**Robotic book scanning station: product brief**

**Who and why**
- Libraries and archives digitise bound books that can't be cut or pressed flat. Turning leaves by hand is slow.
- We want a table-top machine that photographs both open pages, then turns the leaf itself.

**Books**
- Pages from A5 to A3 (297 mm wide, 420 mm high), books up to 140 mm thick and 10 kg.
- Never opened wider than 110°. No more than 80 N pressing on the open book.

**Output**
- At least 2,200 pages an hour.
- At least 300 ppi over the whole page.
- A leaf missed, or two turned together, must be noticed.

**Size and place**
- Stands on a table, within 1,300 mm wide, 1,100 mm deep and 1,150 mm high.
- At most 120 kg.
- Dry indoor rooms, IP20. Supply 230 V, 50/60 Hz.

**People**
- The operator loads, smooths and removes books by hand from the front, many times a day.
- Moving parts must stop before a hand reaches them (ISO 13855).
- If power fails, nothing may drop, and the book must come out without tools.

**Volume and cost**
- 60 stations a year.
- Parts at most 16,000 euros a station.
- Tooling at most 10,000 euros for the whole product.

**Open**
- Layout, materials, processes and suppliers are the designer's choice.

**Design reasoning**

**What the books demand**

1. **Load cases.** A 10 kg book puts 100 N on its support. At the first page nearly all of it lies on one side, so the two page surfaces differ by 140 mm. 2,200 pages an hour allow 3.27 s a spread.

**A book that may not lie flat**

2. **V cradle and V glass.** A flat bed opens the book to 180° and is out. Two flaps, adjustable from 40 to 50° above level, hold it open by 100 to 80°. A V of two 3 mm toughened panes, 50° a side, comes down and flattens the pages.

3. **The glass centres the book.** As leaves change sides, the cradle must shift by 140 / (2 sin 50°) = 91 mm each way. It runs 100 mm each way on two 12 mm shafts. A motor and a thickness sensor would work, but cost an axis. The platen weighs an estimated 51 N. Landing on one side, it pushes sideways with 51 x tan 50° = 61 N, against 4 N of drag from a spring plunger. That drag still resists the turning finger's 1.6 N.

4. **Room for the spine.** Each cradle half slides out 60 mm by hand and is clamped by a lever. The strip between them drops 25 mm.

5. **Only the panes press on the page.** Frame metal reaches 2 mm under the panes to keep them captive. The flaps carry 3 mm felt, so metal clears the flap by 1 mm even without a book. Silicone bonds the panes into grooves and fills a 1 mm seam at the apex.

**Lifting the glass quickly and gently**

6. **Belt lift.** At 700 mm/s a screw of 8 mm lead turns at 5,250 rpm. A 5 mm pitch belt on 20 teeth moves 100 mm a turn, so the pulley needs 420 rpm.

7. **Ball guide.** The platen's weight hangs about 240 mm in front of the rail. Bearings some 71 mm apart then carry 51 x 240 / 71 = 172 N each way. Plain liners at 0.2 friction would drag with 69 N, more than the platen weighs, and it would hang. Recirculating balls avoid that.

8. **Power loss.** A spring brake holds the platen. A hand lever releases it.

**Getting one leaf over**

9. **Finger and paddle.** A suction bar long enough for A3 has half its length uncovered on a 210 mm high A5 page. Instead, a silicone fingertip pushes the leaf toward the spine until it arches. A paddle slips underneath and sweeps it across. A sensor on the paddle reads the lamp through the leaf, to tell one leaf from two.

10. **Turner on the cabinet.** The centred page always lies in much the same place, so finger and arm need not ride on the cradle.

**Seeing both pages**

11. **Two cameras, square to the pages.** One 31-megapixel camera overhead would see them tilted: at best 365 x cos 50° = 235 ppi. Two cover 450 x 335 mm each at 365 ppi. Rather than widen the whole 800 mm body, the cameras reach into domes on its sides, and the cradle's flaps into shallow pockets below.

**Hands in the opening**

12. **Light grid.** A hinged door over the 718 mm opening would swing beyond the permitted depth. The grid takes 10 ms, the drive input 2 ms, and stopping 8.6 kg x 0.7 m/s / (260 - 51) N = 29 ms, with the motor's rotor counted in the mass. A hand covers 2,000 x 0.041 = 82 mm; the standard's minimum is 100. The cradle's hand knobs stand 104 mm behind the beams and the platen 136. The field runs on behind the fascia, so no hand passes over it, and a sill on the console closes the 18 mm below it.

**Body and electrics**

13. **Aluminium.** The side panels and back wall hold about 5.35 dm³ of 3 mm sheet: 14.4 kg in aluminium, 42 kg in steel. Steel would break the mass limit. A frame of 35 mm profile carries them.

14. **Rear bay.** The 48 V supply is 128.5 mm deep, and the floor's underside is only 47 mm above the table. The electrics therefore stand behind the back wall, under a 60 mm hood.

**What each axis needs and gets**

| Axis | Needs | Gets |
|---|---|---|
| Lift | 120 N up, 260 N in a stop | 0.64 N m x 5 x 0.95 / 15.9 mm = 191 N rated, 260 N peak; gear shaft takes 340 N, so the slack strand may hold (340 - 260) / 2 = 40 N |
| Flap | 7.1 N m with 50 N a side, up to 12.8 N m with 100 N on one (lever 148.5 x cos 40° = 114 mm, plus 1.4 N m for the flap) | 13.1 N m rated, 17.5 peak; self-locking screw of 1 mm lead |
| Arm advance | about 1 kg at 5 m/s²: 5 N, plus friction | 45 N, size 15 rail |
| Finger travel | 30 N, estimated | 60 N, size 12 rail |
| Finger approach | about 5 N | 25 N, size 9 rail |
| Finger rotation | 1.6 N x 39 mm = 0.06 N m | 0.2 N m |
| Turning arm | about 0.1 kg at 0.1 m: 0.1 N m, plus acceleration | 0.5 N m, two 688 bearings |

**Making 60 a year without costly tools**

- Panels, console and brackets: 5052 sheet, laser-cut and bent. Bend radii and reliefs are drawn in.
- Plates and lugs: 6061, laser-cut or sawn, then drilled in jigs. Seats that set alignment are milled.
- Frame: sawn 6063 profile, screwed into its core. Two spring pins locate each joint.
- Idler and arm shafts, spine stem and pillars: turned 303 stainless. The cradle's hardened shafts are bought.
- Domes: vacuum-formed ABS, whose form costs far less than an injection mould.
- Fingertip: silicone, moulded through a hole in its stalk so it can't turn or come off.
- Bought: motors, rails, bearings, belts, glass, cameras, light grid and control units.

**Cables**

- Moving leads hang in loops between ties and pass the walls in bushes.
- The finger drive's leads meet at one 25-pin plug.
- The grid acts directly on the servo drive's safe stop. A contactor cuts the other motors and the brake coil.

**Assembly and service**

1. Floor, base rails and uprights, then the arm's slide and drive.
2. Cradle shafts, slide plate, halves and flaps.
3. Back wall, arm and finger drive.
4. Lift column, belt and bench-glazed platen.
5. Top frame, lamp, roof and cameras.
6. Electrical tray, console and light grids.
7. Front, sides, domes, rear cover and hood.

Three screws free each dome to reach a camera. As nothing then stops the glass, they need a key; thumb screws would let anyone in. The hood comes off for the electrics. The belt can be changed with the platen on.

**Check against the brief**

- Pages A5 to A3: met for size, with 430 x 305 mm of clear glass. The paddle is set by hand to suit the page. A 140 mm thick A3 book also needs both cradle halves spread fully. Unspread, its pages lie about 515 mm from the lenses, not 571, and the 450 mm field shrinks to 406.
- 140 mm thickness: met, 91 of 100 mm centring travel.
- 10 kg: lifting is met, even with all of it on one flap: up to 12.8 N m at 40°, where the actuator's lever is 113 mm and gives 125 x 0.113 = 14.1 N m (at least 13.1 at 50°). This takes 12.8 / 0.113 = 113 N from the actuator. With a screw of 2 mm lead its motor would push only 100 N. At 0.2 friction 1 mm lead gives 0.351 / 0.275 = 1.28 times as much at half the speed, and is rated at 125 N. Holding is to be tested: with the glass pressing, each flap must stand about 14 N m at rest, or up to 19 with all of the book on it. That is 181 N, and the actuator is specified for 200 at rest.
- Opening: met, 100° at most.
- Loading from the front: met for width with the cradle in the middle. An A3 book on fully spread halves takes 2 x (92 + 297 x cos 40°) = 639 mm of the 718 mm opening. Handling 10 kg in there is to be tried.
- Force on the book: met at rest, 51 N plus a drive limit of 20 N gives 71 N downward, or 55 N square to each page. If the cradle lags, one page alone takes up to 71 / cos 50° = 110 N: a miss. Without the drive's push it is 79, so the drive must hold back until both pages touch; this has to be worked out. A landing at 250 mm/s would miss it: 8.6 kg carry 0.27 J, and the 9 N left would need 30 mm to absorb them. The drive therefore covers the last 5 mm at 50 mm/s, which leaves 0.011 J, or 1.2 mm at 9 N. This costs 0.08 s and is to be tested. A new book's height isn't known, so its first descent is that slow throughout: 6.8 s at most for the lift's 340 mm.
- Output: to be tested. The planned cycle of 2.96 s gives 2,430 pages an hour, but several moves run at rated speed. The target leaves 0.31 s for ramps.
- 300 ppi: met, with 365 at the nominal page plane and about 350 at the lowest; focus over varying thickness is to be tested.
- Missed or double leaves: to be tested on thin and thick papers.
- Size: met, 1,168 x 1,028 x 1,030 mm.
- Mass: not shown yet. The specification is 101 kg; adding up the pieces gives an estimated 111, too near the limit of 120 for an estimate. A full mass list is needed before release, and the first station is to be weighed.
- ISO 13855: met for the platen, 136 mm behind the beams. The cradle's hand knobs stand 104 mm behind them, with 4 to spare, so this distance is to be measured on each station. With the front 35 mm further back it would be 69, and about 90 for the cradle's plates. Below the lowest beam 18 mm would stay open, enough for fingers. The sill, an 8 mm bar right behind the beams, reaches 3 mm above the lowest one and closes this gap. Missed at the cradle's front while it coasts. The cradle moves sideways with 71 x tan 50° = 85 N, and briefly more as the glass lands. The glass stops in time, but an estimated 25 kg of cradle and book coast on at up to 50 / tan 50° = 42 mm/s: 0.022 J / 4 N = 5.5 mm. A hand can still meet them moving; that this can't hurt it, and how far they coast, is to be tested. The cradle needs a brake, which has to be worked out and isn't in the model, unless the buyer allows a harmless touch; this has still to be agreed. The flap, finger and arm motors stop by way of relay and contactor; their stopping times are to be tested.
- The upper beams pass through black windows. The grid's maker must approve the sheet, and the whole opening needs a test-rod check.
- Power loss: met against dropping for the flaps by their self-locking screws, whose slope of 0.07 is below the friction of 0.2. The platen's brake must hold 51 N x 15.9 mm / 5 = 0.16 N m; its torque has still to be specified. With the domes screwed shut, the brake's lever can be reached only from the front, 708 mm deep and about 810 from the console's edge. That is beyond most arms, so a release at the front must be added; freeing a book this way is to be tried with short operators. To be tested for the finger's slides and the turning arm, which have no brakes. The arm will probably drop: it puts 0.1 / 3 = 0.033 N m on its motor, and such motors usually hold about 0.02 without current. It needs a brake or a counterweight.
- IP20 and 230 V: met; vents into the mains bay are 5 mm wide, where IP20 stops a 12.5 mm ball, and 400 W draw 1.7 A through a 6 A inlet.
- Parts and tooling cost: not costed. Both must be priced against the 16,000 and 10,000 euros before release. The cradle's motorless centring, bent sheet and formed domes serve both aims.

design.py (build123d, millimetres) builds the pieces and their assembly, and ends with product, the parts list, where each made piece names the folder of its shop programs. Its other words: bodies: what moves as one, the first standing still; joins: how the copies of a body hold; joints: a tree, each at 0 in the pose drawn; stops: copies that meet at the end of a range; loops: pins that close a linkage; couples: gears, screws, belts and cables; springs: their two ends; cables: drawn only; order: each copy with the way it comes from, and how far; show: about six seconds of the product at work; carries: the load of its use; yearly: how many are made in a year; spec: the ratings, loads, sizes and flows of such a product; drives: what moves each axis; tools: tool points with their payload; unit: two parts of one bought reducer or screw. Part 1 of 5:

FILE: design.py
"""Robotic book scanning station: cabinet, V platen on a belt lift, self-centring cradle, page turner and two cameras."""
import functools
import math
from typing import NamedTuple

from build123d import *


# ---- Cabinet
WIDTH, DEPTH, HEIGHT, SKIRT = 800, 830, 1030, 20
FRONT = -35  # face of the cabinet's front; its back lies at DEPTH
HALF = WIDTH / 2
SHOULDER = 73  # radius of the roof's shoulders
PANEL, SKIN = 3, 2  # sheet that takes countersunk screws, and the rest
SEAM = 0.5
EDGE_BREAK = 0.3  # the cut edges of the outer panels are broken so much before they are coated; drawn square
FLOOR, FLOOR_T = 55, 8  # top of the floor plate
BAR, BAR_SKIN, BAR_WALL, BAR_LAND, BAR_BOSS, BAR_WEB, BAR_CORE = 35, 2, 4.5, 14, 11, 1.8, 5  # frame profile, thick along the lands that take screws
FRAME_PIN_D, FRAME_PIN_L, FRAME_PIN_IN = 2.5, 12, 8  # two spring pins place and clock each joint of the frame
INSIDE = HALF - PANEL
BAR_X = INSIDE - BAR / 2
CLEAR_X = INSIDE - BAR
FRONT_Y, REAR_Y = FRONT + 73.5, 729.5  # uprights
MID_Y = (FRONT_Y + REAR_Y) / 2
EAVES = 950
TOP_Z = EAVES - BAR / 2  # top rails
WALL_Y = REAR_Y - BAR / 2 - PANEL  # face of the back wall
WALL_RAIL_Z = (592, 876)
LAMP_RAIL_Y = (MID_Y - 140, MID_Y + 140)
BASE_RAIL = (40, 25, 2)
FOOT_X, FOOT_Y = 320, (150, 670)
POST_X, POST_DEPTH, POST_TOP = CLEAR_X - PANEL, FRONT + 92, 790
ARCH_Z, ARCH_X, ARCH_KNEE = 852, 245, (322, 829)
GRID_Y, GRID_SLOT, GRID_SLOT_R = FRONT + 24, 14, 3  # the beams lie 104 in front of the cradle's knobs and 136 in front of the platen; ISO 13855 asks for 100
GRID_Z = (89, 885)  # the field runs on behind the fascia, so no way leads over the beams
WINDOW_Z, WINDOW_T, WINDOW_RIM, WINDOW_PLAY = 725, 5, 5, 0.3  # the posts' slots are open up to here; above, a flush black window fills them and passes the infrared beams
FASCIA_STUD_L = 8  # ends in front of the light grid
GRID_FLOAT = 1  # the upper lug of each light grid is slotted that far each way
BAY_Y = DEPTH - SKIN
DOME_Y, DOME_Z, DOME_R, DOME_RIM, DOME_T, DOME_FOOT_R, DOME_BOLTS, DOME_SCREWS = 376, 775, 184, 200, 2.5, 5, 193, (180, -55, 55)
PORT_R, PORT_SILL = 160, 628  # opening behind a dome
POCKET_Y, POCKET_Z, POCKET_LEAN, POCKET_IN = (102, 657), (232, 532), 10.5, 12
POCKET_LIP, POCKET_RELIEF = 13, (6, 11)  # the top turns up inside the wall; bend reliefs at the lower corners
POCKET_LENGTH, POCKET_HIGH = POCKET_Y[1] - POCKET_Y[0], POCKET_Z[1] - POCKET_Z[0]
POCKET_FACE = POCKET_HIGH / math.cos(math.radians(POCKET_LEAN))
STRIP_HIGH, RIVET_HOLE = 43, 3.3
SECTOR_Z, SECTOR_R, NOTCH_X = 200, 150, 66  # opening behind the turning arm
DESK_Z, DESK_SLOPE, DESK_LENGTH, DESK_LIP, DESK_NOSE, CAP_T = 71, 11, 108, 20, 110, 8
DESK_X = HALF - CAP_T
SILL_Y, SILL_TOP = GRID_Y + GRID_SLOT / 2 + 1 + CAP_T / 2, GRID_Z[0] + 3  # right behind the beams and higher than the lowest, so no finger gets in under the field
BELLY_SLOPE = 6.5
STOP_BUTTON, KEY_X, KEY_Y, KEY_D, PANEL_HOLE = (-255, -56), (-83, -33, 48, 235), -46, 26, 22.3
SCREEN, SCREEN_SIZE = (162, -44), (82, 50)
OVERLAY_X, OVERLAY_Y, OVERLAY_T = (-165, 280), (-78, -10), 0.5

# ---- Cameras and lamp
PAGE_Y = 354  # middle of the glass
RAIL, RAIL_CORE, RAIL_Z, RAIL_END_T, RAIL_END_Z, RAIL_END_SLOTS = 40, 6.8, 660, 6, (607, 736), (622, 712)
RAIL_X = INSIDE - RAIL / 2
RAIL_Y = (FRONT_Y + BAR / 2 + RAIL_END_T, WALL_Y - RAIL_END_T)
LENS_X, LENS_Z, LENS_D, LENS_L, CAMERA_SIZE, CAMERA_L, CAMERA_SEAT = 340, 720, 58, 72, 44, 40, 30
TFL_D, TFL_PITCH, TFL_DEEP = 35, 0.75, 4  # TFL lens mount M35 x 0.75
MOUNT_T, MOUNT_W, MOUNT_L = 4, 60, 150
LAMP_L, LAMP_W, LAMP_HIGH, LAMP_RIM, DIFFUSER_T = 440, 300, 25, 25, 3
LED_X, LED_SIZE, LED_HOLES, LED_PLUG_X, BOARD_T = (-100, 0, 100), (36, 400), (-140, 0, 140), 8, 1.6

# ---- Platen and lift
VEE = 50  # each pane above level
APEX_Z, LIFT = 308, (-100, 240)
PLATEN_Y, FRAME_T, BACK_T = (128, 577), 8, 6
LEG, FRAME_W = 345, 22
GLASS_T, BEDDING, GROOVE_DEEP, GLASS_ROOM = 3, 0.5, 4, 1  # silicone fills the grooves, and that room between the panes at the apex
GROOVE_AT, GROOVE_W = -BEDDING, GLASS_T + 2 * BEDDING  # the glass lies flush with the legs, so nothing but glass meets the page
PROUD, TOE_L, TOE_R = 2, 30, 3.5  # only the top bars and a toe at the apex reach under the glass and keep it captive
TOP_BAR_W, TOP_BAR_T, OVALS, OVAL_PITCH, OVAL = 40, 14, 12, 34, (24, 22)
TOP_BAR_SCREWS, TOP_BAR_DOWELS, DOWEL_D, DOWEL_L = (-4, 9), (-11.5, 16), 3, 16  # at each end a round dowel beside the glass places the bar, and a diamond pin clocks it
DIAMOND_D, DIAMOND_L, DIAMOND_SHANK, DIAMOND_LAND, DIAMOND_WAIST = 4, 10, BACK_T, 1, 3.2  # its head, shut in between plate and bar, is relieved toward the dowel and takes up 0.08 of error in their pitch
TOP_BAR_L = PLATEN_Y[1] - BACK_T - PLATEN_Y[0] - FRAME_T
PANE_TOP = LEG - TOP_BAR_W + GROOVE_DEEP
NECK_W, NECK_Z = 80, (505, 610)
CHEEK_X, CHEEK_T, CHEEK_SCREW_Z = 30, 12, (516, 603)
COLUMN, COLUMN_WALL, COLUMN_Z = 40, 4, (404, 905)
COLUMN_Y = WALL_Y - COLUMN
ROD_X, ROD_D, ROD_Y, GUIDE_TOP = 20, 10, COLUMN_Y - 11, 900  # double shaft rail 10 x 40
CARRIAGE_Y, CARRIAGE_W, CARRIAGE_L, CARRIAGE_T = COLUMN_Y - 24, 73, 100, 6
CARRIAGE_Z = NECK_Z[1] - CARRIAGE_L / 2
ADAPTER_T, ADAPTER_W = 8, 96
PULLEY_Y, PULLEY_Z = COLUMN_Y + 4, (380, 940)
LIFT_PITCH, LIFT_TEETH, LIFT_BELT_W = 5, 20, 15  # HTD 5M
LIFT_R = LIFT_PITCH * LIFT_TEETH / math.tau
BELT_Y = PULLEY_Y - LIFT_R
BLOCK_W, BLOCK_HIGH, BLOCK_POCKET = 74, 46, (40, 44)
MOTOR_PLATE_T, MOTOR_PLATE_Z, TENSION_SLOT, TENSION = 8, 848, 6, 3  # a jack screw moves the plate that far each way to tension the belt
GEAR_D, GEAR_PILOT, GEAR_BOLTS, GEAR_SUNK, GEAR_RIM = 60, (40, 3), 52, 2.5, 5  # planetary gearbox size 60, let into its plate so that its shaft fills the pulley
GEAR_COLLAR, GEAR_SHAFT, GEAR_THREAD = (17, 5), (14, 30), (5, 12.5)  # diameter and length; centre thread DIN 332 DR M5
KEY_W, KEY_L, KEY_SEAT, KEY_WAY = 5, 25, 3, 2.3  # parallel key DIN 6885 A 5 x 5 x 25
PULLEY_X, END_WASHER = (-10, 18), (20, 5.5, 3)  # the end screw clamps the pulley, by a spacer, against the shaft's collar
GEAR_X = COLUMN / 2 + MOTOR_PLATE_T - GEAR_SUNK
JACK_Z, JACK_L, SWITCH_PLATE_T = (824, 842), 25, 6
MOTOR_SCREW_Y, MOTOR_SCREW_Z = (COLUMN_Y + 11, WALL_Y - 11), (860, 892)
THICK_WASHER_T = 1.6
PAD_T = 6  # rubber end stops
STOP_Z = NECK_Z[1] + LIFT[1] + PAD_T
STOP_X = (COLUMN / 2 + MOTOR_PLATE_T, 40)
SWITCH_Z = 842
CLAMP_W, CLAMP_L, CLAMP_T, CLAMP_PLATE_T, CLAMP_SCREW_X = 28, 60, 6, 5, 10.5

# ---- Cradle
CRADLE_Y = 349  # middle of the flaps
SHAFT_D, SHAFT_Y, SHAFT_H, CENTRING = 12, (295, 540), 15, 100
SHAFT_Z = FLOOR + SHAFT_H
BUSH_X, BUSH_L, RING_L, SUPPORT_T, SUPPORT_HIGH = 132, 36, 20, 20, 28
SUPPORT_X = BUSH_X + BUSH_L / 2 + CENTRING + RING_L + SUPPORT_T / 2
PLATE_T = 8
SLIDE_Z, SLIDE_X, SLIDE_Y = SHAFT_Z + SHAFT_H, 200, (117, 585)
SLIDE_TOP = SLIDE_Z + PLATE_T
DRAG_Y, PLUNGER_D, PLUNGER_L, PLUNGER_NOSE = 213, 8, 22, 3.5  # pressed in by 1, its 19 N give 4 N of drag: the glass moves the cradle, the finger (1.2 N) cannot
GAP_RAIL_Y, GAP_BLOCK_X, GAP = (135, 372), 108, 60
HALF_Z = SLIDE_TOP + 16
HALF_TOP = HALF_Z + PLATE_T
HALF_X, HALF_Y = (45, 190), (113, 585)
LEVER = (150, 200)
UPRIGHT_T, UPRIGHT_X, UPRIGHT_NOSE, UPRIGHT_TOP, UPRIGHT_ARM = 12, (47, 87), 23, 235, 21
NOSE_CHAMFER = 3  # keeps the nose under the back plate's toe
BEAM, BEAM_X, BEAM_Z = (30, 20), 72, 225
BEAM_L = HALF_Y[1] - HALF_Y[0] - 2 * UPRIGHT_T
PILLAR_Y, PILLAR_D = 310, 12
HINGE_X, HINGE_Z, HINGE_PIN, LUG_R, LUG_T, LUG_L = 32, 227, 6, 6, 10, 36
FLAP_ANGLE, FLAP_RANGE = 42, (-2, 8)
FLAP_T, FLAP_U, FLAP_L = 4, (-6, 278), BEAM_L - 3
FELT_T, FELT_U, SPINE_FELT_T = PROUD + 1, 254, 1  # with the glass on the bare felt, top bars and toes still clear the flap by 1
FELT_NOTCH = (60, 12)  # room for the V frame's toe, which lands further up the thin side of a thick book
FLAP_TOP = LUG_R + FLAP_T
ROD_PIN, FOOT_PIN = (125, -5), (170, 131)  # actuator pins: on the flap, and in the cabinet
FORK_W, FORK_HIGH, ACTUATOR, ACTUATOR_L = 43, 36, 35, 34
SPINE_W, SPINE_Y, SPINE_Z, SPINE_DROP = 34, (117, 560), (210, 226), 25
SPINE_END_T = 6
STAND_X, STAND_Y, STAND_T, STAND_TOP, STEM_D, STEM_PLAY = 10, 162, 24, 160, 10, 0.5  # the stem only takes the clamp and the stops
SPINE_POST, SPINE_POST_X, SPINE_POST_Y, SPINE_RAIL_L, SPINE_BLOCK_Z, HANGER = (20, 30, 90), 16, 440, 88, 152.5, (12, 40)  # a ball guide carries the strip
LOCK_Z, GRIP, KNOB_D, KNOB_L = 108, (-26, 201), 22, 18
HEAD_Y = 566  # the felt ends here, and every book's head is laid to its edge, in reach of finger and paddle; 430 x 305 of clear glass lie before it, for a page of 420 x 297
BOOK_Y, BOOK_U, BOOK_T, BOOK_BULGE = (HEAD_Y - 320, HEAD_Y), 232, (18, 10), 4

# ---- Page turner. The cradle centres every book under the glass, so the open page always lies in much the same place, and the turner stands on the cabinet.
# u runs up the right page, n stands square to it
NEMA, NEMA_PITCH, NEMA_PILOT, MOTOR_AXIS = 42.3, 31, 22, 30
NEMA_11, NEMA_11_PITCH = 28, 23  # its pilot is that of NEMA 17
LEAD = 8
TURNER_Y, TURNER_U, TURNER_POSTS, POST_L = 676, (120, 412), ((135, 14), (396, 14), (275, -56)), 25
TRAVEL_RAIL_U, TRAVEL_RAIL_L, TRAVEL_RAIL_N, TRAVEL_MOTOR = 268, 275, -8, (145, -44)
MAST_U, TRAVEL, TRAVEL_SCREW_L = 338, (-150, 42), 230  # the tip works from 80 to 270 off the gutter: pages 120 to 297 wide
MAST_Y = TURNER_Y - 13 - PANEL
NUT_TAB_U, SCREW_TAB_N = -25, 12
APPROACH_RAIL_N, APPROACH_RAIL_L, APPROACH, APPROACH_SCREW_L = 78, 120, (-52, 28), 170
SHELF_N, SHELF_DROP = 114, 24
SHELF_Y = MAST_Y - 10
CLIMBER = (33, 646)
PIVOT, PIVOT_DROP, PIVOT_HEADING, PIVOT_SWING = (-67, 634.5), 44, 15, 15  # its axis lies level with the page, so that the tip yields square to the leaf
SINTERED_BUSH_BORE, SINTERED_BUSH_OD, SINTERED_BUSH_L, SINTERED_BUSH_CH = 6, 10, 16, 0.3
PIVOT_D, PIVOT_L, PIVOT_THREAD = SINTERED_BUSH_BORE, 20, 5  # shoulder screw ISO 7379 in that bush
PIVOT_WASHER, PIVOT_SEAT = (12, 6.4, 1.6), (10, 1)  # a thrust washer at each end of the bush; the shoulder seats on a hardened ring DIN 988, let into the wedge
PIVOT_PLAY = PIVOT_L - SINTERED_BUSH_L - 2 * PIVOT_WASHER[2]  # 0.8, and 0.25 with the bought parts at their limits
WEDGE_X, WEDGE_Z, WEDGE_FOOT, WEDGE_STEP = (-7, 23), (-11, 9), -10, 16
HOLDER_BACK, HOLDER_T, HOLDER_TOP, HOLDER_BOSS = 1, 6, 8, 12
WEDGE_FACE = HOLDER_BACK - PIVOT_WASHER[2] - PIVOT_PLAY / 2
WEDGE_PIN_D, WEDGE_PIN_R, WEDGE_PIN_ANGLE, SWING_HOLE = 4, 12.3, -5, 7.2  # the pin's play in the hole is the swing
SPRING_D, SPRING_WIRE, SPRING_COILS, SPRING_FREE, SPRING_L, SPRING_SEAT = 6, 0.6, 16, 29, 21, (16, 4)  # with the holder's weight, 1.2 to 1.6 N at the tip over 20 of yield
FINGER_AXIS, FINGER_PILOT, FINGER_SHAFT, FINGER_RANGE = (42, 13), 10, 16, (-215, 10)  # parked behind the glass, the tip swings over the top onto the page
STALK_D, STALK_L, STALK_BEND, STALK_R, STALK_END, STALK_FLAT, TIP_D, TIP_L = 4, 30, 55, 6, 44, 0.4, 9, 16
FLAG_L, FLAG_GAP = 16, 0.7
PLUG = (234, 314)
ARM_PLATE_Y, ADVANCE = 698, 70
ADVANCE_RAIL, ADVANCE_RAIL_L, ADVANCE_MOTOR = (40, 693), 140, (-45, 772)
FOOT_BLOCK = (35, 44, 27)
ARM_Z, ARM_RANGE, ARM_R, ARM_W, ARM_T, ARM_OUT = SECTOR_Z, (-5, 85), 150, 14, 3, 16.5
ARM_TIE_R, ARM_LOOP = 20, 28  # a tie keeps the leaf sensor's lead behind the cradle; the loop beside the arm is the slack for setting the paddle
ARM_TEETH, ARM_CENTRES = (20, 60), 89.1  # GT2 belt of 260
PADDLE_R, PADDLE_RANGE = 116, (-62, 18)  # set by hand, so that its tip lies near the middle of the page
PADDLE_T, PADDLE_W, PADDLE_STUDS, PADDLE_ROOT, PADDLE_REACH, PADDLE_LEAN = 1.5, (26, 16), 13, 8, 100, 20
HOUSING_L, HOUSING_D, HOUSING_SPIGOT, HOUSING_BOLTS = 20, 38, 22, 15.5

# ---- Rear bay
TRAY_Y = REAR_Y + BAR / 2
TRAY_GAP = 1  # to the roof and the side rails
TRAY_X, TRAY_Z = INSIDE - PANEL, (430, HEIGHT - SKIN - TRAY_GAP)  # it reaches the roof and its foot turns back to the cover: the mains are shut off from the book's chamber, and the fan draws past the units
HOOD_X, HOOD_Z, HOOD_DEEP, HOOD_RIM = 320, (455, 885), 60, 18  # room for the deep units; it comes off for service, and carries only its earth lead
DIN_Z, DIN_L = (800, 655), 640  # top-hat rail 35 x 7.5 to EN 60715
BOARD, BOARD_SIZE, BOARD_HOLES = (150, 505), (200, 100), [(x, y) for x in (-95, 0, 95) for y in (-45, 45)]
BOARD_PLUGS = {"right flap": 53, "left flap": 76, "advance": 30, "travel": -12, "arm": -28, "approach": -60, "finger": -83}  # along its lower edge
BOARD_POWER, BOARD_CONTROL = (76, 42), (0, 33)
STANDOFF_D, STANDOFF_L, BOARD_HOLE_D = 4.2, 8, 3.2
EARTH_X, EARTH_Y, TAG_T = -320, 785, 0.8
TERMINAL_Y, BOARD_PLUG_Y = TRAY_Y + 23, TRAY_Y + 16
INPUT_X, INPUT_Y, TRAY_BUSH_D = (-20, -4, 12, 28, 44), 778, 10  # leads that rise to the controller
LAMP_LEAD_Z, SWITCH_LEAD, GRID_LEAD, CAMERA_LEAD, EARTH_LEAD = 1000, (250, 925), (354, 968), (330, 990), (-290, (925, 1000))  # where leads pass through the tray's top
DUCT_X, DUCT_Y, DUCT_D = (-150, 150), 785, 16  # cable ways under the floor
INLET, DATA, FAN = (-230, 950), (230, 950), (0, 960)
FAN_SIZE, FAN_T, FAN_FLANGE, FAN_PITCH, FAN_HOLE = 80, 25, 4, 71.5, 4.3  # plain holes; the nuts lie in the frame's open corners
MODULES = {  # rail, middle, width, height, depth
    "Mains terminals": (0, -280, 42, 60, 45), "Supply 24 V": (0, -190, 105, 90, 55), "Supply 48 V": (0, -60, 85.5, 125, 128.5),
    "Lamp driver": (0, 50, 70, 90, 55), "Computer": (0, 210, 190, 130, 50),
    "Safety relay": (1, -280, 22.5, 99, 114.5), "Contactor": (1, -235, 45, 85, 95), "Controller": (1, -110, 160, 90, 75),
    "Servo drive": (1, 60, 118, 76, 35), "Low-volt terminals": (1, 200, 90, 60, 45), "Shunt regulator": (1, 282, 45, 90, 70)}

# ---- Threads and screws
PITCH = {2: 0.4, 2.5: 0.45, 3: 0.5, 4: 0.7, 5: 0.8, 6: 1, 6.35: 1.27, 8: 1.25}
CLEARANCE = {2: 2.4, 2.5: 2.9, 3: 3.4, 4: 4.5, 5: 5.5, 6: 6.6, 8: 9}
CAP, BUTTON, SUNK, GRUB = "ISO4762", "ISO7380", "ISO10642", "ISO4026"
CHAMFER = 0.5  # ends of turned pieces
ACCESS_D = 12  # for a head and its key, through a profile
SINK = 2.24  # a countersunk head, in diameters
PRESS, SEAT, SLIP, LEAD_IN = 0.02, 0.01, 0.02, 0.3  # reamed holes: under a pressed pin, under a bearing, over a pilot, and their chamfer
X, Y, Z = Vector(1, 0, 0), Vector(0, 1, 0), Vector(0, 0, 1)
CUT = Mode.SUBTRACT
HERE = Location()


def sin(angle):
    return math.sin(math.radians(angle))


def cos(angle):
    return math.cos(math.radians(angle))


def polar(length, angle, start=(0, 0)):
    return start[0] + length * cos(angle), start[1] + length * sin(angle)


def both(middle, offset):
    return middle - offset, middle + offset


def row(count, pitch, middle=0):
    return [middle + pitch * (k - (count - 1) / 2) for k in range(count)]


def at(point, way, across=None):
    """A place whose z points along way."""
    return Plane(point, x_dir=across or (X if abs(Vector(way).X) < 0.9 else Y), z_dir=way).location


def grid(way, xs, ys, zs):
    many = lambda v: v if isinstance(v, (list, tuple)) else [v]
    return [at((x, y, z), way) for x in many(xs) for y in many(ys) for z in many(zs)]


def on(frames, places):
    return [f * p for f in (frames if isinstance(frames, list) else [frames]) for p in places]


def pair(y):
    """The right-hand place, and the left-hand one half a turn from it about an upright line at y."""
    return [Location(), Pos(0, 2 * y, 0) * Rot(0, 0, 180)]


def flanks(x, ys, zs):
    """Places on both sides of the cabinet, facing out, the right first; a negative x faces in."""
    way = X * math.copysign(1, x)
    return grid(way, abs(x), ys, zs) + grid(-way, -abs(x), ys, zs)


# ---- Where the pieces stand
UPRIGHT_AT = {y: on(pair(y), [Pos(BAR_X, y, FLOOR)]) for y in (FRONT_Y, REAR_Y)}
SIDE_RAIL_AT = on(pair(MID_Y), [Pos(BAR_X, MID_Y, TOP_Z)])
WALL_RAIL_AT = [Pos(0, REAR_Y, z) for z in WALL_RAIL_Z]
LAMP_RAIL_AT = [Pos(0, y, TOP_Z) for y in LAMP_RAIL_Y]
BASE_RAIL_AT = [Pos(0, y, FLOOR - FLOOR_T - BASE_RAIL[1] / 2) for y in (FRONT_Y, REAR_Y)]
FEET = grid(Z, both(0, FOOT_X), FOOT_Y, 0)
DOME_AT = flanks(HALF, DOME_Y, DOME_Z)
POCKET_AT = on(pair(sum(POCKET_Y) / 2), [Pos(HALF, sum(POCKET_Y) / 2, POCKET_Z[0])])
STRIP_IN = Rot(0, POCKET_LEAN, 0) * at((0, 0, POCKET_FACE - STRIP_HIGH / 2 - 2), X)
STRIP_AT = on(POCKET_AT, [STRIP_IN])
STRIP_RIVETS = [Pos(x, -12, SKIN) for x in row(4, 130)]
STRIP_KNOB = Pos(0, -6, SKIN)
DESK = Pos(0, FRONT, DESK_Z) * Rot(DESK_SLOPE, 0, 0)
BELLY = Pos(0, FRONT, SKIRT + SKIN) * Rot(-BELLY_SLOPE, 0, 0)
DESK_LUG_AT = [Pos(x, FRONT, FLOOR - FLOOR_T) for x in both(0, DESK_X - 10)[::-1]]
KEYS = [DESK * Pos(x, KEY_Y, 0) for x in KEY_X]
STUDS = grid(Y, both(0, BAR_X), FRONT + PANEL, (845, 925))
WINDOW_AT = on(pair(GRID_Y), [Pos(POST_X, GRID_Y, WINDOW_Z)])
RAIL_AT = on(pair(sum(RAIL_Y) / 2), [Pos(RAIL_X, sum(RAIL_Y) / 2, RAIL_Z)])
RAIL_END_AT = [f * p for f in RAIL_AT for p in on(pair(0), [Pos(0, (RAIL_Y[1] - RAIL_Y[0]) / 2, 0)])]
CAMERA_IN = Pos(LENS_X, 0, LENS_Z) * Rot(0, VEE, 0)
MOUNT_AT = on(pair(PAGE_Y), [Pos(0, PAGE_Y, 0)])
CAMERA_AT = on(MOUNT_AT, [CAMERA_IN])
TRIPOD = at((CAMERA_SEAT + MOUNT_T, 0, LENS_L + CAMERA_L / 2), X)
SLOT_NUT_AT = on(MOUNT_AT, grid(-X, RAIL_X - RAIL / 2 + 4.5, both(0, 18), RAIL_Z))
LAMP = Pos(0, PAGE_Y, EAVES - BAR)
LED_AT = [LAMP * Pos(x, 0, -PANEL) * Rot(0, 180, 0) for x in LED_X]
DIFFUSER_AT = LAMP * Pos(0, 0, -LAMP_HIGH - DIFFUSER_T)

APEX = Pos(0, 0, APEX_Z)
PLATEN_MID = (PLATEN_Y[0] + FRAME_T + PLATEN_Y[1] - BACK_T) / 2
LEG_AT = on(pair(PLATEN_MID), [Pos(0, PLATEN_MID, APEX_Z) * Rot(0, -VEE, 0)])
TOP_BAR_AT = on(LEG_AT, [Pos(LEG - TOP_BAR_W / 2, 0, -PROUD)])


def bar_ends(spots, end, t):
    """Places on a plate of thickness t at the front (-1) or rear (1) ends of both top bars."""
    return [f * p for f, s in zip(TOP_BAR_AT, (end, -end)) for p in grid(Y * s, spots, s * (TOP_BAR_L / 2 + t), TOP_BAR_T / 2)]


PLATEN_DOWEL_AT = bar_ends(TOP_BAR_DOWELS, -1, FRAME_T) + bar_ends(TOP_BAR_DOWELS, 1, BACK_T)  # dowel and diamond pin in turn
DIAMOND_AT = bar_ends(TOP_BAR_DOWELS[1:], -1, 0) + bar_ends(TOP_BAR_DOWELS[1:], 1, 0)  # x lies in line with the dowel
CHEEK_AT = [Pos(x, PLATEN_Y[1], NECK_Z[0]) for x in both(0, CHEEK_X)]
CARRIAGE_AT = Pos(0, CARRIAGE_Y, CARRIAGE_Z)
COLUMN_AT = Pos(0, COLUMN_Y, 0)
IDLER, HEAD = (at((0, PULLEY_Y, z), X) for z in PULLEY_Z)
BLOCK_AT = Pos(0, PULLEY_Y, PULLEY_Z[0])
LIFT_MOTOR_AT = HEAD * Pos(0, 0, GEAR_X)
GEAR_HOLES = [Pos(*polar(GEAR_BOLTS / 2, 45 + 90 * k), 0) for k in range(4)]
SHAFT_END_IN = at((0, 0, -GEAR_COLLAR[1] - GEAR_SHAFT[1]), -Z)
KEY_IN = at((GEAR_SHAFT[0] / 2 - KEY_SEAT, 0, -GEAR_COLLAR[1] - GEAR_SHAFT[1] / 2), X, Z)
END_WASHER_AT = HEAD * at((0, 0, PULLEY_X[0]), -Z)
F6800, F6800_FLANGE = (10, 19, 5), (21, 1)  # flanged bearing: bore, outside and width; its flange lies on the block
IDLER_PLAY = 0.1  # between each bearing and its clip's groove; the block's ends are faced
IDLER_SPAN = BLOCK_W / 2 + F6800_FLANGE[1] + IDLER_PLAY
IDLER_BEARING_AT = [IDLER * Rot(turn, 0, 0) * Pos(0, 0, IDLER_SPAN - IDLER_PLAY - F6800[2]) for turn in (0, 180)]
IDLER_CLIP_AT = [IDLER * Pos(0, 0, z) for z in (IDLER_SPAN + 0.05, -IDLER_SPAN - 1.05)]
PULLEY_HUB = Pos(0, 0, PULLEY_X[1]) * Rot(180, 0, 0)
PAD_AT = [Pos(x, ROD_Y - 2, COLUMN_Z[0]) for x in both(0, 32)] + [Pos(sum(STOP_X) / 2 - 1, ROD_Y - 2, STOP_Z - PAD_T)]
CLAMP_AT = at((0, CARRIAGE_Y + CARRIAGE_T + CLAMP_PLATE_T, CARRIAGE_Z), Y)

HALVES = pair(CRADLE_Y)
SUPPORT_AT = [Pos(x, y, FLOOR) for x in (-SUPPORT_X, SUPPORT_X, 0) for y in SHAFT_Y]
BUSH_AT = [Pos(x, y, SLIDE_Z) for x in both(0, BUSH_X) for y in SHAFT_Y]
RING_AT = [at((x, y, SHAFT_Z), X) for x in both(0, SUPPORT_X - (SUPPORT_T + RING_L) / 2) for y in SHAFT_Y]
GAP_RAIL_AT = [Pos(0, y, SLIDE_TOP) for y in GAP_RAIL_Y]
GAP_BLOCK_AT = [f * Pos(x, 0, 0) for x in (GAP_BLOCK_X, -GAP_BLOCK_X) for f in GAP_RAIL_AT]
LEVER_AT = [Pos(x, LEVER[1], 0) for x in (LEVER[0], -LEVER[0])]
CRADLE_UPRIGHT_AT = on(HALVES, [Pos(0, y, HALF_TOP) for y in both(CRADLE_Y, (BEAM_L + UPRIGHT_T) / 2)])
BEAM_AT = [Pos(x, CRADLE_Y, BEAM_Z) for x in (BEAM_X, -BEAM_X)]
PILLAR_AT = [Pos(x, PILLAR_Y, HALF_TOP) for x in (BEAM_X, -BEAM_X)]
FLAP_AT = on(HALVES, [Pos(HINGE_X, CRADLE_Y, HINGE_Z) * Rot(0, -FLAP_ANGLE, 0)])
LUG_AT = on(FLAP_AT, [Pos(0, y, 0) for y in both(0, (FLAP_L - LUG_T) / 2)])
HINGE_BUSH_AT = on(FLAP_AT, [at((0, s * FLAP_L / 2, 0), Y * s) for s in (-1, 1)])
HINGE_PIN_AT = on(HALVES, [at((HINGE_X, CRADLE_Y + s * (BEAM_L / 2 + UPRIGHT_T), HINGE_Z), Y * s) for s in (-1, 1)])
BEAM_PIN_AT = on(HALVES, [at((BEAM_X, CRADLE_Y + s * (BEAM_L / 2 + UPRIGHT_T), BEAM_Z), Y * s) for s in (-1, 1)])
ROD_LUG_AT = on(FLAP_AT, [Pos(ROD_PIN[0], 0, ROD_PIN[1])])
FOOT_LUG_AT = on(HALVES, [Pos(FOOT_PIN[0], CRADLE_Y, FOOT_PIN[1])])
PUSH = ROD_LUG_AT[0].position - FOOT_LUG_AT[0].position
ACTUATOR_AT = on(FOOT_LUG_AT, [Rot(0, math.degrees(math.atan2(PUSH.X, PUSH.Z)), 0)])
ROD_STROKE = [((Pos(HINGE_X, CRADLE_Y, HINGE_Z) * Rot(0, -FLAP_ANGLE - a, 0) * Pos(ROD_PIN[0], 0, ROD_PIN[1])).position - FOOT_LUG_AT[0].position).length - PUSH.length for a in FLAP_RANGE]
FELT_L = HEAD_Y - CRADLE_Y + FLAP_L / 2
FELT_AT = [flap * Pos(0, s * (FELT_L - FLAP_L) / 2, FLAP_TOP + FELT_T / 2) * Rot(90 - 90 * s, 0, 0) for flap, s in zip(FLAP_AT, (1, -1))]  # the left one is turned over
CLEVIS = {"Rod": (4, 14, 3.2, 7, 0.6), "Foot": (5, FORK_W, 4, 9, 0.7)}  # pin, its grip, and its clip DIN 6799: groove, outside, thickness
CLEVIS_AT = {name: on(lugs, [at((0, -CLEVIS[name][1] / 2, 0), -Y)]) for name, lugs in (("Rod", ROD_LUG_AT), ("Foot", FOOT_LUG_AT))}
DRAG_AT = Pos(0, DRAG_Y, FLOOR)
PLUNGER_AT = DRAG_AT * Pos(0, 0, SUPPORT_HIGH)
STAND_AT, STEM_AT = (Pos(STAND_X, STAND_Y, z) for z in (SLIDE_TOP, SLIDE_Z - 3))
SPINE_POST_AT = Pos(SPINE_POST_X + SPINE_POST[0] / 2, SPINE_POST_Y, SLIDE_TOP)
SPINE_RAIL_AT, SPINE_BLOCK_AT = (at((SPINE_POST_X, SPINE_POST_Y, z), -X, Z) for z in (SLIDE_TOP + SPINE_POST[2] / 2, SPINE_BLOCK_Z))
HANGER_AT = Pos(SPINE_POST_X - 16 - HANGER[0] / 2, SPINE_POST_Y, SPINE_Z[0])
SPINE_FACE = SPINE_Y[0] - SPINE_END_T
LOCK_STUD = 45
LOCK_AT, GRIP_AT = at((STAND_X, STAND_Y - STEM_D / 2 - LOCK_STUD, LOCK_Z), -Y), at((GRIP[0], SPINE_FACE, GRIP[1]), -Y)

INCLINE = Pos(HINGE_X, 0, HINGE_Z) * Rot(0, -VEE, 0)
TURNER_BACK, ARM_PLATE_BACK = TURNER_Y + PLATE_T, ARM_PLATE_Y + PLATE_T
TURNER_POST_AT = [INCLINE * at((u, WALL_Y, n), -Y) for u, n in TURNER_POSTS]
ADVANCE_RAIL_AT = Pos(*ADVANCE_RAIL, FLOOR) * Rot(0, 0, 90)
ADVANCE_BLOCK_Y = ARM_PLATE_BACK + FOOT_BLOCK[1] / 2
ADVANCE_BLOCK_AT = Pos(ADVANCE_RAIL[0], ADVANCE_BLOCK_Y, FLOOR) * Rot(0, 0, 90)
FOOT_BLOCK_AT = Pos(ADVANCE_RAIL[0], ADVANCE_BLOCK_Y, FLOOR + 16)
ADVANCE_MOTOR_AT = at((*ADVANCE_MOTOR, FLOOR + MOTOR_AXIS), -Y)  # its -y looks at the plate that it stands on
ADVANCE_NUT_AT = ADVANCE_MOTOR_AT * Pos(0, 0, ADVANCE_MOTOR[1] - ARM_PLATE_BACK)
TRAVEL_RAIL_AT = INCLINE * at((TRAVEL_RAIL_U, TURNER_Y, TRAVEL_RAIL_N), -Y)
TRAVEL_BLOCK_AT = INCLINE * at((MAST_U, TURNER_Y, TRAVEL_RAIL_N), -Y)
TRAVEL_MOTOR_AT = INCLINE * at((TRAVEL_MOTOR[0], TURNER_Y - MOTOR_AXIS, TRAVEL_MOTOR[1]), X, Z)
TRAVEL_NUT_AT = TRAVEL_MOTOR_AT * Pos(0, 0, MAST_U + NUT_TAB_U - TRAVEL_MOTOR[0])
TRAVEL_CASE_AT = TRAVEL_MOTOR_AT * Rot(0, 0, 90)
BRACKET_AT = [ADVANCE_MOTOR_AT, TRAVEL_MOTOR_AT]
MAST = INCLINE * Pos(MAST_U, 0, 0)
APPROACH_RAIL_AT = MAST * at((0, MAST_Y, APPROACH_RAIL_N), -Y, Z)
APPROACH_BLOCK_AT = MAST * at((0, MAST_Y, SHELF_N - SHELF_DROP), -Y, Z)
SHELF = MAST * Pos(0, 0, SHELF_N)
CLIMBER_AT = SHELF * Pos(*CLIMBER, PANEL)
CLIMBER_CASE_AT = CLIMBER_AT * Rot(0, 180, 0)
CLIMB_SCREW_AT = MAST * Pos(*CLIMBER, SCREW_TAB_N)
HOLDER = SHELF * Pos(*PIVOT, -PIVOT_DROP) * Rot(0, 0, PIVOT_HEADING) * at((0, 0, 0), -X, -Y)  # z runs along the pivot toward the gutter, y off the page
PIVOT_AT = HOLDER * Pos(0, 0, WEDGE_FACE)
WEDGE_PIN_IN = Pos(*polar(WEDGE_PIN_R, WEDGE_PIN_ANGLE), 0)
SPRING_IN = at((*SPRING_SEAT, HOLDER_BACK + HOLDER_T / 2), Y)
FINGER = HOLDER * Pos(*FINGER_AXIS, HOLDER_BACK)  # the gear's face
STALK = FINGER * Pos(0, 0, FINGER_SHAFT) * Rot(0, 0, 180)
COUPLING_AT = STALK * Rot(0, 0, 90)  # x points to the flats
FLAG_AT = COUPLING_AT * at((STALK_D / 2 - 0.5 + FLAG_L, 0, -5), X)  # the motor shaft's set screw is long, and covers the home switch when the finger is parked
TIP_IN = Pos(STALK_R, 0, STALK_L) * Rot(0, STALK_BEND, 0) * Pos(-STALK_R, 0, STALK_END)
ARM = at((0, ARM_PLATE_Y, ARM_Z), -Y) * Rot(0, 0, VEE)  # z runs forward from the arm's plate
PADDLE = ARM * Pos(PADDLE_R, 0, ARM_OUT)
PADDLE_STUD_AT = on(PADDLE, grid(Z, both(0, PADDLE_STUDS / 2), 0, -PADDLE_T))
PADDLE_NUT_AT = PADDLE_STUD_AT[1] * Pos(0, 0, PADDLE_T + ARM_T)
BLADE = PADDLE * at((0, -ARM_W / 2 - PADDLE_T, PADDLE_ROOT), Y, (sin(PADDLE_LEAN), 0, cos(PADDLE_LEAN)))  # on its upper face; x runs to its tip
ARM_MOTOR_AT = at((0, ARM_PLATE_Y, ARM_Z - ARM_CENTRES), Y)
ARM_CASE_AT = ARM_MOTOR_AT * Rot(0, 0, -90)
ARM_PULLEY_AT = [at((0, ARM_PLATE_BACK + 1, z), Y) for z in (ARM_Z - ARM_CENTRES, ARM_Z)]
ARM_BEARING_AT = [ARM * Pos(0, 0, z) for z in (HOUSING_L - PLATE_T - 5, -PLATE_T)]
LEAF_SENSOR_AT = BLADE * Pos(20, 0, 0)
PLUG_AT = at((PLUG[0], TURNER_Y, PLUG[1]), -Y)
HOME_AT = [at((NOTCH_X + 12, WALL_Y - 1, 110), Y), ARM * Pos(35, 0, ARM_OUT - 1), INCLINE * at((MAST_U + 15, MAST_Y + PANEL + 1, 14), -Y),
           COUPLING_AT * Pos(FLAG_L + 0.5, 0, -6.5 - FLAG_GAP)]  # advance, arm, travel, finger
HOME_NUT_AT = [p * Pos(0, 0, z) for p, z in zip(HOME_AT, (-12.5, -26, -22.5, -11.3))]
STOP_PIN_AT = ([Pos(ADVANCE_RAIL[0] + 12, y, FLOOR + 8) for y in (ADVANCE_BLOCK_Y + 31.4, ADVANCE_BLOCK_Y - ADVANCE - 31.4)]
               + [INCLINE * at((MAST_U + u, TURNER_Y - 8, TRAVEL_RAIL_N + 10.5), -Y) for u in (TRAVEL[0] - 24.7, TRAVEL[1] + 24.7)])
APPROACH_PIN_AT = [MAST * at((0, MAST_Y - 9, SHELF_N - SHELF_DROP + n), -Y) for n in (APPROACH[0] - 22, APPROACH[1] + 22)]

DIN_AT = [at((0, TRAY_Y + SKIN, z), Y) for z in DIN_Z]
BOARD_AT = at((BOARD[0], TRAY_Y + STANDOFF_L, BOARD[1]), Y, -X)
STANDOFF_AT = [BOARD_AT * Pos(x, y, -STANDOFF_L) for x, y in BOARD_HOLES]
EARTH_STUDS = {  # one in each sheet round the mains, as paint insulates: where its flush head lies, and the sheet's thickness
    "Tray": (at((EARTH_X, TRAY_Y, 470), Y), SKIN), "Rear cover": (at((-352, DEPTH, 560), -Y), SKIN), "Right side": (at((HALF, EARTH_Y, 470), -X), PANEL),
    "Left side": (at((-HALF, EARTH_Y, 470), X), PANEL), "Roof": (at((EARTH_LEAD[0], 690, HEIGHT), -Z), SKIN), "Back wall": (at((EARTH_X, WALL_Y, 904), Y), PANEL),
    "Rear hood": (at((-290, DEPTH + HOOD_DEEP, 560), -Y), SKIN)}
TAG_AT = {**{name: place * Pos(0, 0, t) for name, (place, t) in EARTH_STUDS.items()}, "Floor plate": Pos(EARTH_X, EARTH_Y, FLOOR)}
TRAY_BUSH_AT = [Pos(x, y, TRAY_Z[0] + SKIN) for x, y in ([(BOARD[0] - x, BOARD_PLUG_Y) for x in BOARD_PLUGS.values()] + [(MODULES["Controller"][1] + x, INPUT_Y) for x in INPUT_X] + [(DUCT_X[0], DUCT_Y), (EARTH_X - 10, 772)])]
LIFT_SOCKET_Z = (85, 190)  # motor with brake, and encoder, from the gear's flange
TRAY_BUSH_AT += [at((x, TRAY_Y + SKIN, z), Y) for x, z in (*[(x - LED_PLUG_X, LAMP_LEAD_Z) for x in LED_X], SWITCH_LEAD, *[(s * GRID_LEAD[0], GRID_LEAD[1]) for s in (1, -1)], *[(EARTH_LEAD[0], z) for z in EARTH_LEAD[1]])]
PLUG_BUSH_AT = grid(Y, both(0, CAMERA_LEAD[0]), TRAY_Y + SKIN, CAMERA_LEAD[1]) + grid(Y, [GEAR_X + z for z in LIFT_SOCKET_Z], TRAY_Y + SKIN, PULLEY_Z[1])  # wider, for the cameras' plugs and the lift's leads
GROMMET_D, TIE_HIGH, TIE_T, TIE_EYE = 16, 9, 2, 11
GROMMET_AT = grid(Y, (210, -210), WALL_Y + PANEL, 110) + [at((PLUG[0], WALL_Y + PANEL, 245), Y)]  # flaps, finger
ARM_GROMMET_AT = at((44, ARM_PLATE_Y, 125), -Y)
TIE_AT = [at((s * 178, 540, HALF_TOP), Z, Y) for s in (1, -1)] + [at((p.position.X, WALL_Y + PANEL, 185), Y, Z) for p in GROMMET_AT[:2]]  # x runs along the cable
BUNDLE_TIE_AT = [at((44, ARM_PLATE_BACK, 185), Y, Z), at((150, WALL_Y + PANEL, 250), Y, Z), INCLINE * at((305, TURNER_BACK, 0), Y, Z)]
MAINS_TIE_AT = [at((-342, TRAY_Y + SKIN, z), Y, Z) for z in (770, 835)]
ARM_TIE_AT = ARM * at((ARM_TIE_R, TIE_EYE, ARM_OUT + ARM_T), Z, -Y)
INLET_AT, DATA_AT = (at((x, DEPTH, z), Y) for x, z in (INLET, DATA))
FAN_AT = at((FAN[0], BAY_Y, FAN[1]), Y)


class Screws(NamedTuple):
    """Screws of one use. A place lies where the head bears (a countersunk one's top), z toward the head; grip is what they clamp.
    All on the lift, the cradle and the turner are set with medium thread locker."""
    kind: str
    d: float
    length: float
    grip: float
    places: list


def square(pitch, z, way=Z):
    return grid(way, both(0, pitch / 2), both(0, pitch / 2), z)


SCREWS = {
    "Base screw": Screws(CAP, 6, 25, 10, grid(-Z, both(0, BAR_X), (FRONT_Y, REAR_Y), FLOOR - FLOOR_T - BASE_RAIL[2])),
    "Top screw": Screws(CAP, 6, 16, BAR_WALL, grid(Z, both(0, BAR_X), (FRONT_Y, REAR_Y), EAVES - BAR + BAR_WALL)),
    "Wall rail screw": Screws(CAP, 6, 16, BAR_WALL, flanks(CLEAR_X + BAR_WALL, REAR_Y, WALL_RAIL_Z)),
    "Lamp rail screw": Screws(CAP, 6, 16, BAR_WALL, flanks(CLEAR_X + BAR_WALL, LAMP_RAIL_Y, TOP_Z)),
    "Wall screw": Screws(SUNK, 4, 8, PANEL, grid(-Y, both(0, BAR_X), WALL_Y, (182, 420)) + grid(-Y, (-307, -88, 88, 307), WALL_Y, WALL_RAIL_Z)),
    "Side screw": Screws(SUNK, 4, 8, PANEL, flanks(HALF, (FRONT_Y, REAR_Y), row(4, 245, 482.5))),
    "Post screw": Screws(SUNK, 4, 8, PANEL, flanks(-POST_X, FRONT_Y, row(4, 199, 469))),
    "Roof screw": Screws(CAP, 4, 10, BAR_WALL, grid(-Z, both(0, BAR_X), row(3, 270, MID_Y), EAVES - BAR_WALL)),
    "Cover screw": Screws(BUTTON, 4, 8, SKIN, grid(Y, both(0, BAR_X), DEPTH, row(4, 280, 490))),
    "Dome screw": Screws(BUTTON, 4, 10, DOME_T + PANEL, [dome * Pos(*polar(DOME_BOLTS, s * a), DOME_T) for a in DOME_SCREWS for dome, s in zip(DOME_AT, (1, -1))]),
    "Grid screw": Screws(BUTTON, 4, 8, PANEL, grid(-Y, both(0, BAR_X), FRONT_Y - BAR / 2 - PANEL, (GRID_Z[0] - 11, GRID_Z[1] + 11))),
    "Lug screw": Screws(SUNK, 5, 16, FLOOR_T, on(DESK_LUG_AT, grid(Z, 0, (14, 34), FLOOR_T))),
    "Console screw": Screws(SUNK, 8, 20, CAP_T, flanks(HALF, FRONT - 20, 39)),
    "Sill screw": Screws(BUTTON, 4, 8, SKIN, grid(-Z, row(4, 220), SILL_Y, DESK_Z - SKIN)),
    "Belly screw": Screws(BUTTON, 3, 8, SKIN, on(BELLY, grid(-Z, both(0, HALF - CAP_T / 2), (-75, -42), -SKIN))),
    "Rail end screw": Screws(SUNK, 8, 20, RAIL_END_T, on(RAIL_END_AT, [at((0, RAIL_END_T, 0), Y)])),
    "Rail front screw": Screws(BUTTON, 4, 10, RAIL_END_T, grid(Y, (RAIL_X, -RAIL_X), RAIL_Y[0], RAIL_END_SLOTS)),

    "Rail rear screw": Screws(BUTTON, 4, 16, RAIL_END_T + PANEL, grid(-Y, (RAIL_X, -RAIL_X), RAIL_Y[1], RAIL_END_SLOTS)),
    "Mount screw": Screws(BUTTON, 5, 14, MOUNT_T, on(SLOT_NUT_AT, [Pos(0, 0, 4.5 + MOUNT_T)])),
    "Lamp screw": Screws(BUTTON, 4, 8, PANEL, grid(-Z, both(0, 50), LAMP_RAIL_Y, EAVES - BAR - PANEL)),
    "LED screw": Screws(BUTTON, 3, 5, BOARD_T, on(LED_AT, grid(Z, 0, LED_HOLES, BOARD_T))),
    "Diffuser screw": Screws(BUTTON, 3, 6, DIFFUSER_T, on(DIFFUSER_AT, grid(-Z, both(0, LAMP_W / 2 + 14), both(0, 170), 0))),
    "Column screw": Screws(CAP, 4, 12, BAR_WALL + PANEL, grid(Y, both(0, 10), WALL_Y + PANEL + BAR_WALL, WALL_RAIL_Z)),
    "Guide screw": Screws(SUNK, 4, 8, 4, grid(-Y, 0, COLUMN_Y - 4, row(4, 140, 652))),
    "Block screw": Screws(BUTTON, 5, 12, PANEL, grid(Y, both(0, 28), WALL_Y + PANEL, both(PULLEY_Z[0], 12))),
    "Motor plate screw": Screws(CAP, 4, 16, MOTOR_PLATE_T + THICK_WASHER_T, grid(X, STOP_X[0] + THICK_WASHER_T, MOTOR_SCREW_Y, MOTOR_SCREW_Z)),
    "Gear screw": Screws(CAP, 5, 12, MOTOR_PLATE_T - GEAR_SUNK, on(on(HEAD, GEAR_HOLES), [at((0, 0, COLUMN / 2), -Z)])),
    "Pulley end screw": Screws(CAP, GEAR_THREAD[0], 12, END_WASHER[2], [END_WASHER_AT * Pos(0, 0, END_WASHER[2])]),
    "Jack screw": Screws(GRUB, 4, JACK_L, 0, grid(-Z, (COLUMN + MOTOR_PLATE_T) / 2, sum(MOTOR_SCREW_Y) / 2, MOTOR_PLATE_Z - JACK_L)),
    "Jack block screw": Screws(CAP, 4, 30, STOP_X[1] + SWITCH_PLATE_T - COLUMN / 2, grid(X, STOP_X[1] + SWITCH_PLATE_T, MOTOR_SCREW_Y, sum(JACK_Z) / 2)),
    "Stop screw": Screws(CAP, 4, 16, SWITCH_PLATE_T, grid(X, STOP_X[1] + SWITCH_PLATE_T, both(ROD_Y, 5), STOP_Z + 10)),
    "Clamp plate screw": Screws(SUNK, 3, 10, CLAMP_PLATE_T, on(CLAMP_AT, grid(-Z, both(0, CLAMP_SCREW_X), both(0, 25), -CLAMP_PLATE_T))),
    "Clamp screw": Screws(SUNK, 3, 16, CARRIAGE_T + CLAMP_PLATE_T, on(CLAMP_AT, grid(-Z, both(0, CLAMP_SCREW_X), both(0, 10), -CARRIAGE_T - CLAMP_PLATE_T))),
    "Adapter screw": Screws(CAP, 5, 14, ADAPTER_T, grid(-Y, both(0, 15), CARRIAGE_Y - ADAPTER_T, both(CARRIAGE_Z, 40))),
    "Cheek screw": Screws(SUNK, 5, 20, ADAPTER_T, grid(Y, both(0, CHEEK_X), CARRIAGE_Y, (530, 590))),
    "Platen screw": Screws(SUNK, 5, 16, BACK_T, grid(-Y, both(0, CHEEK_X), PLATEN_Y[1] - BACK_T, CHEEK_SCREW_Z)),
    "Frame screw": Screws(SUNK, 4, 16, FRAME_T, bar_ends(TOP_BAR_SCREWS, -1, FRAME_T)),
    "Back plate screw": Screws(SUNK, 4, 14, BACK_T, bar_ends(TOP_BAR_SCREWS, 1, BACK_T)),
    "Shoe screw": Screws(SUNK, 3, 8, PANEL, grid(-Y, 0, PLATEN_Y[0] - PANEL, APEX_Z + 14)),
    "Support screw": Screws(SUNK, 4, 35, SUPPORT_HIGH, on(SUPPORT_AT + [DRAG_AT], grid(Z, 0, both(0, 13), SUPPORT_HIGH))),
    "Shaft screw": Screws(GRUB, 4, 6, 0, on(SUPPORT_AT[:4], [Pos(0, 0, SHAFT_H + SHAFT_D / 2 + 6)])),
    "Bush screw": Screws(CAP, 5, 16, PLATE_T, on(BUSH_AT, grid(Z, both(0, 13), both(0, 15.25), PLATE_T))),
    "Gap rail screw": Screws(CAP, 3, 12, 5.5, on(GAP_RAIL_AT, grid(Z, row(10, 40), 0, 5.5))),
    "Half screw": Screws(SUNK, 3, 12, PLATE_T, on(GAP_BLOCK_AT[::2], square(25, 16 + PLATE_T))),
    "Half cap screw": Screws(CAP, 3, 12, PLATE_T, on(GAP_BLOCK_AT[1::2], square(25, 16 + PLATE_T))),
    "Hinge set screw": Screws(GRUB, 4, 5, 0, on(CRADLE_UPRIGHT_AT, [Pos(HINGE_X, 0, UPRIGHT_TOP - HALF_TOP)])),
    "Upright screw": Screws(SUNK, 5, 20, PLATE_T, on(CRADLE_UPRIGHT_AT, grid(-Z, (UPRIGHT_X[0] + 8, UPRIGHT_X[1] - 8), 0, -PLATE_T))),
    "Pillar screw": Screws(SUNK, 5, 16, PLATE_T, on(PILLAR_AT, [at((0, 0, -PLATE_T), -Z)])),
    "Beam screw": Screws(SUNK, 5, 30, BEAM[1], on(PILLAR_AT, [Pos(0, 0, BEAM_Z + BEAM[1] / 2 - HALF_TOP)])),
    "Hinge lug screw": Screws(SUNK, 3, 10, FLAP_T, on(LUG_AT, grid(Z, (12, 28), 0, FLAP_TOP))),
    "Rod lug screw": Screws(SUNK, 3, 8, FLAP_T, on(ROD_LUG_AT, grid(Z, both(0, 12), 0, FLAP_TOP - ROD_PIN[1]))),
    "Foot lug screw": Screws(SUNK, 4, 12, PLATE_T, on(FOOT_LUG_AT, grid(-Z, 0, both(0, 11), HALF_Z - FOOT_PIN[1]))),
    "Fork screw": Screws(CAP, 3, 6, SKIN, on(ACTUATOR_AT, square(26, FORK_HIGH - SKIN, -Z))),
    "Stand screw": Screws(CAP, 4, 16, PLATE_T, on(STAND_AT, grid(-Z, both(0, 10.5), 0, -PLATE_T))),
    "Spine post screw": Screws(CAP, 5, 16, PLATE_T, on(SPINE_POST_AT, grid(-Z, 0, both(0, 8), -PLATE_T))),
    "Spine rail screw": Screws(CAP, 3, 12, 5.5, on(SPINE_RAIL_AT, grid(Z, row(2, 40), 0, 5.5))),
    "Hanger screw": Screws(CAP, 3, 16, HANGER[0], on(SPINE_BLOCK_AT, square(25, 16 + HANGER[0]))),
    "Spine screw": Screws(SUNK, 5, 25, SPINE_Z[1] - SPINE_Z[0], grid(Z, STAND_X, STAND_Y, SPINE_Z[1]) + on(HANGER_AT, grid(Z, 0, both(0, 12), SPINE_Z[1] - SPINE_Z[0]))),
    "Spine end screw": Screws(SUNK, 3, 12, SPINE_END_T, grid(-Y, both(0, 9), SPINE_FACE, sum(SPINE_Z) / 2)),
    "Advance rail screw": Screws(CAP, 3, 12, 5.5, on(ADVANCE_RAIL_AT, grid(Z, row(4, 40), 0, 5.5))),
    "Foot block screw": Screws(CAP, 3, 30, FOOT_BLOCK[2], on(FOOT_BLOCK_AT, square(25, FOOT_BLOCK[2]))),
    "Arm plate screw": Screws(CAP, 5, 16, PLATE_T, on(FOOT_BLOCK_AT, grid(-Y, 0, ARM_PLATE_Y - ADVANCE_BLOCK_Y, (8, 20)))),
    "Turner screw": Screws(CAP, 6, 16, PLATE_T, on(TURNER_POST_AT, [Pos(0, 0, POST_L + PLATE_T)])),
    "Turner post screw": Screws(BUTTON, 6, 12, PANEL, on(TURNER_POST_AT, [at((0, 0, -PANEL), -Z)])),
    "Bracket screw": Screws(CAP, 4, 10, PANEL, on(BRACKET_AT, grid(Y, both(0, 14), PANEL - MOTOR_AXIS, (18, 32)))),
    "Stepper screw": Screws(CAP, 3, 6, PANEL, on(BRACKET_AT, square(NEMA_PITCH, PANEL))),
    "Nut screw": Screws(CAP, 3, 8, 3.5, on([ADVANCE_NUT_AT, TRAVEL_NUT_AT], grid(-Z, both(0, 8), 0, -3.5))),
    "Travel rail screw": Screws(CAP, 3, 10, 3.5, on(TRAVEL_RAIL_AT, grid(Z, row(11, 25), 0, 3.5))),
    "Mast screw": Screws(BUTTON, 3, 6, PANEL, on(TRAVEL_BLOCK_AT, square(20, 13 + PANEL))),
    "Approach rail screw": Screws(CAP, 3, 6, 3, on(APPROACH_RAIL_AT, grid(Z, row(6, 20), 0, 3))),
    "Shelf screw": Screws(BUTTON, 3, 6, PANEL + 0.5, on(APPROACH_BLOCK_AT, grid(Z, both(0, 8), both(0, 7.5), 10 + PANEL + 0.5))),
    "Climber screw": Screws(CAP, 2.5, 6, PANEL, on(CLIMBER_AT, square(NEMA_11_PITCH, -PANEL, -Z))),
    "Wedge screw": Screws(BUTTON, 4, 10, PANEL, on(HOLDER, grid(Y, (0, 14), PIVOT_DROP + PANEL, -3))),
    "Finger motor screw": Screws(CAP, 2.5, 10, HOLDER_T, on(FINGER, square(12, HOLDER_T))),
    "Coupling screw": Screws(GRUB, 3, 3, 0, on(COUPLING_AT, [at((STALK_D / 2 - STALK_FLAT + 3, 0, 5), X)])),
    "Flag screw": Screws(GRUB, 3, FLAG_L, 0, [FLAG_AT]),
    "Housing screw": Screws(SUNK, 3, 16, PLATE_T, on(ARM, [at((*polar(HOUSING_BOLTS, a - VEE), -PLATE_T), -Z) for a in (30, 150, 270)])),
    "Arm motor screw": Screws(CAP, 3, 12, PLATE_T, on(ARM_MOTOR_AT, square(NEMA_PITCH, PLATE_T))),
    "Arm screw": Screws(BUTTON, 3, 6, ARM_T, on(ARM, grid(Z, both(0, 7.5), 0, ARM_OUT + ARM_T))),
    "Leaf sensor screw": Screws(BUTTON, 3, 6, PADDLE_T, on(LEAF_SENSOR_AT, grid(-Z, both(0, 4.5), 0, -PADDLE_T))),
    "Plug screw": Screws(CAP, 3, 20, 16, on(PLUG_AT, grid(Z, both(0, 22), 0, 16))),
    "Tray screw": Screws(BUTTON, 4, 8, SKIN, grid(Y, (-330, 60, 330), TRAY_Y + SKIN, WALL_RAIL_Z)),
    "DIN rail screw": Screws(BUTTON, 4, 6, 1, on(DIN_AT, grid(Z, row(3, 300), 0, 1))),
    "Board screw": Screws(BUTTON, 3, 6, BOARD_T, on(STANDOFF_AT, [Pos(0, 0, STANDOFF_L + BOARD_T)])),
    "Socket screw": Screws(BUTTON, 3, 8, PANEL, on([INLET_AT, DATA_AT], grid(Z, both(0, 20), 0, PANEL))),
    "Earth screw": Screws(BUTTON, 4, 8, TAG_T, [TAG_AT["Floor plate"] * Pos(0, 0, TAG_T)]),
    "Fan screw": Screws(BUTTON, 4, 12, SKIN, on(FAN_AT, square(FAN_PITCH, SKIN))),
    "Hood screw": Screws(BUTTON, 4, 8, SKIN, grid(Y, both(0, HOOD_X + HOOD_RIM / 2 + 1), DEPTH + SKIN, row(3, 180, sum(HOOD_Z) / 2))),
    "Tie screw": Screws(BUTTON, 3, 5, TIE_T, on(TIE_AT + BUNDLE_TIE_AT + MAINS_TIE_AT + [ARM_TIE_AT], [Pos(TIE_EYE, 0, TIE_T)])),
}
FRAME_PIN_AT = [joint * Pos(way * (s * (BAR - BAR_WALL) / 2) - Z * SCREWS[name].grip) for name, way in (("Base screw", Y), ("Top screw", Y), ("Wall rail screw", Y), ("Lamp rail screw", X))
                for joint in SCREWS[name].places for s in (-1, 1)]  # on the sawn ends, in their lands
DOME_SCREW_AT = SCREWS["Dome screw"].places  # the upper ones go into the side rails


def behind(places, depth):
    """Where nuts sit, that far under the heads, facing away from them."""
    return on(places, [Pos(0, 0, -depth) * Rot(180, 0, 0)])


CLINCH_D, STUD_D = 5.4, 4  # holes for a self-clinching nut and stud M4
ROOF_NUT_AT = behind(SCREWS["Roof screw"].places, BAR_WALL + SKIN)
COVER_NUT_AT = behind(SCREWS["Cover screw"].places, SKIN + PANEL)  # the left ones first
DOME_NUT_AT = behind(DOME_SCREW_AT[0:4:2] + DOME_SCREW_AT[1:4:2], DOME_T + PANEL)
POCKET_NUT_AT = behind(on(STRIP_AT, [STRIP_KNOB]), 2 * SKIN)
TRAY_NUT_AT = behind(SCREWS["DIN rail screw"].places, 1 + SKIN)
HOOD_NUT_AT = behind(SCREWS["Hood screw"].places, 2 * SKIN)
SOCKET_NUT_AT = behind(SCREWS["Socket screw"].places, PANEL + SKIN)
FAN_NUT_AT = behind(SCREWS["Fan screw"].places, SKIN + FAN_FLANGE)
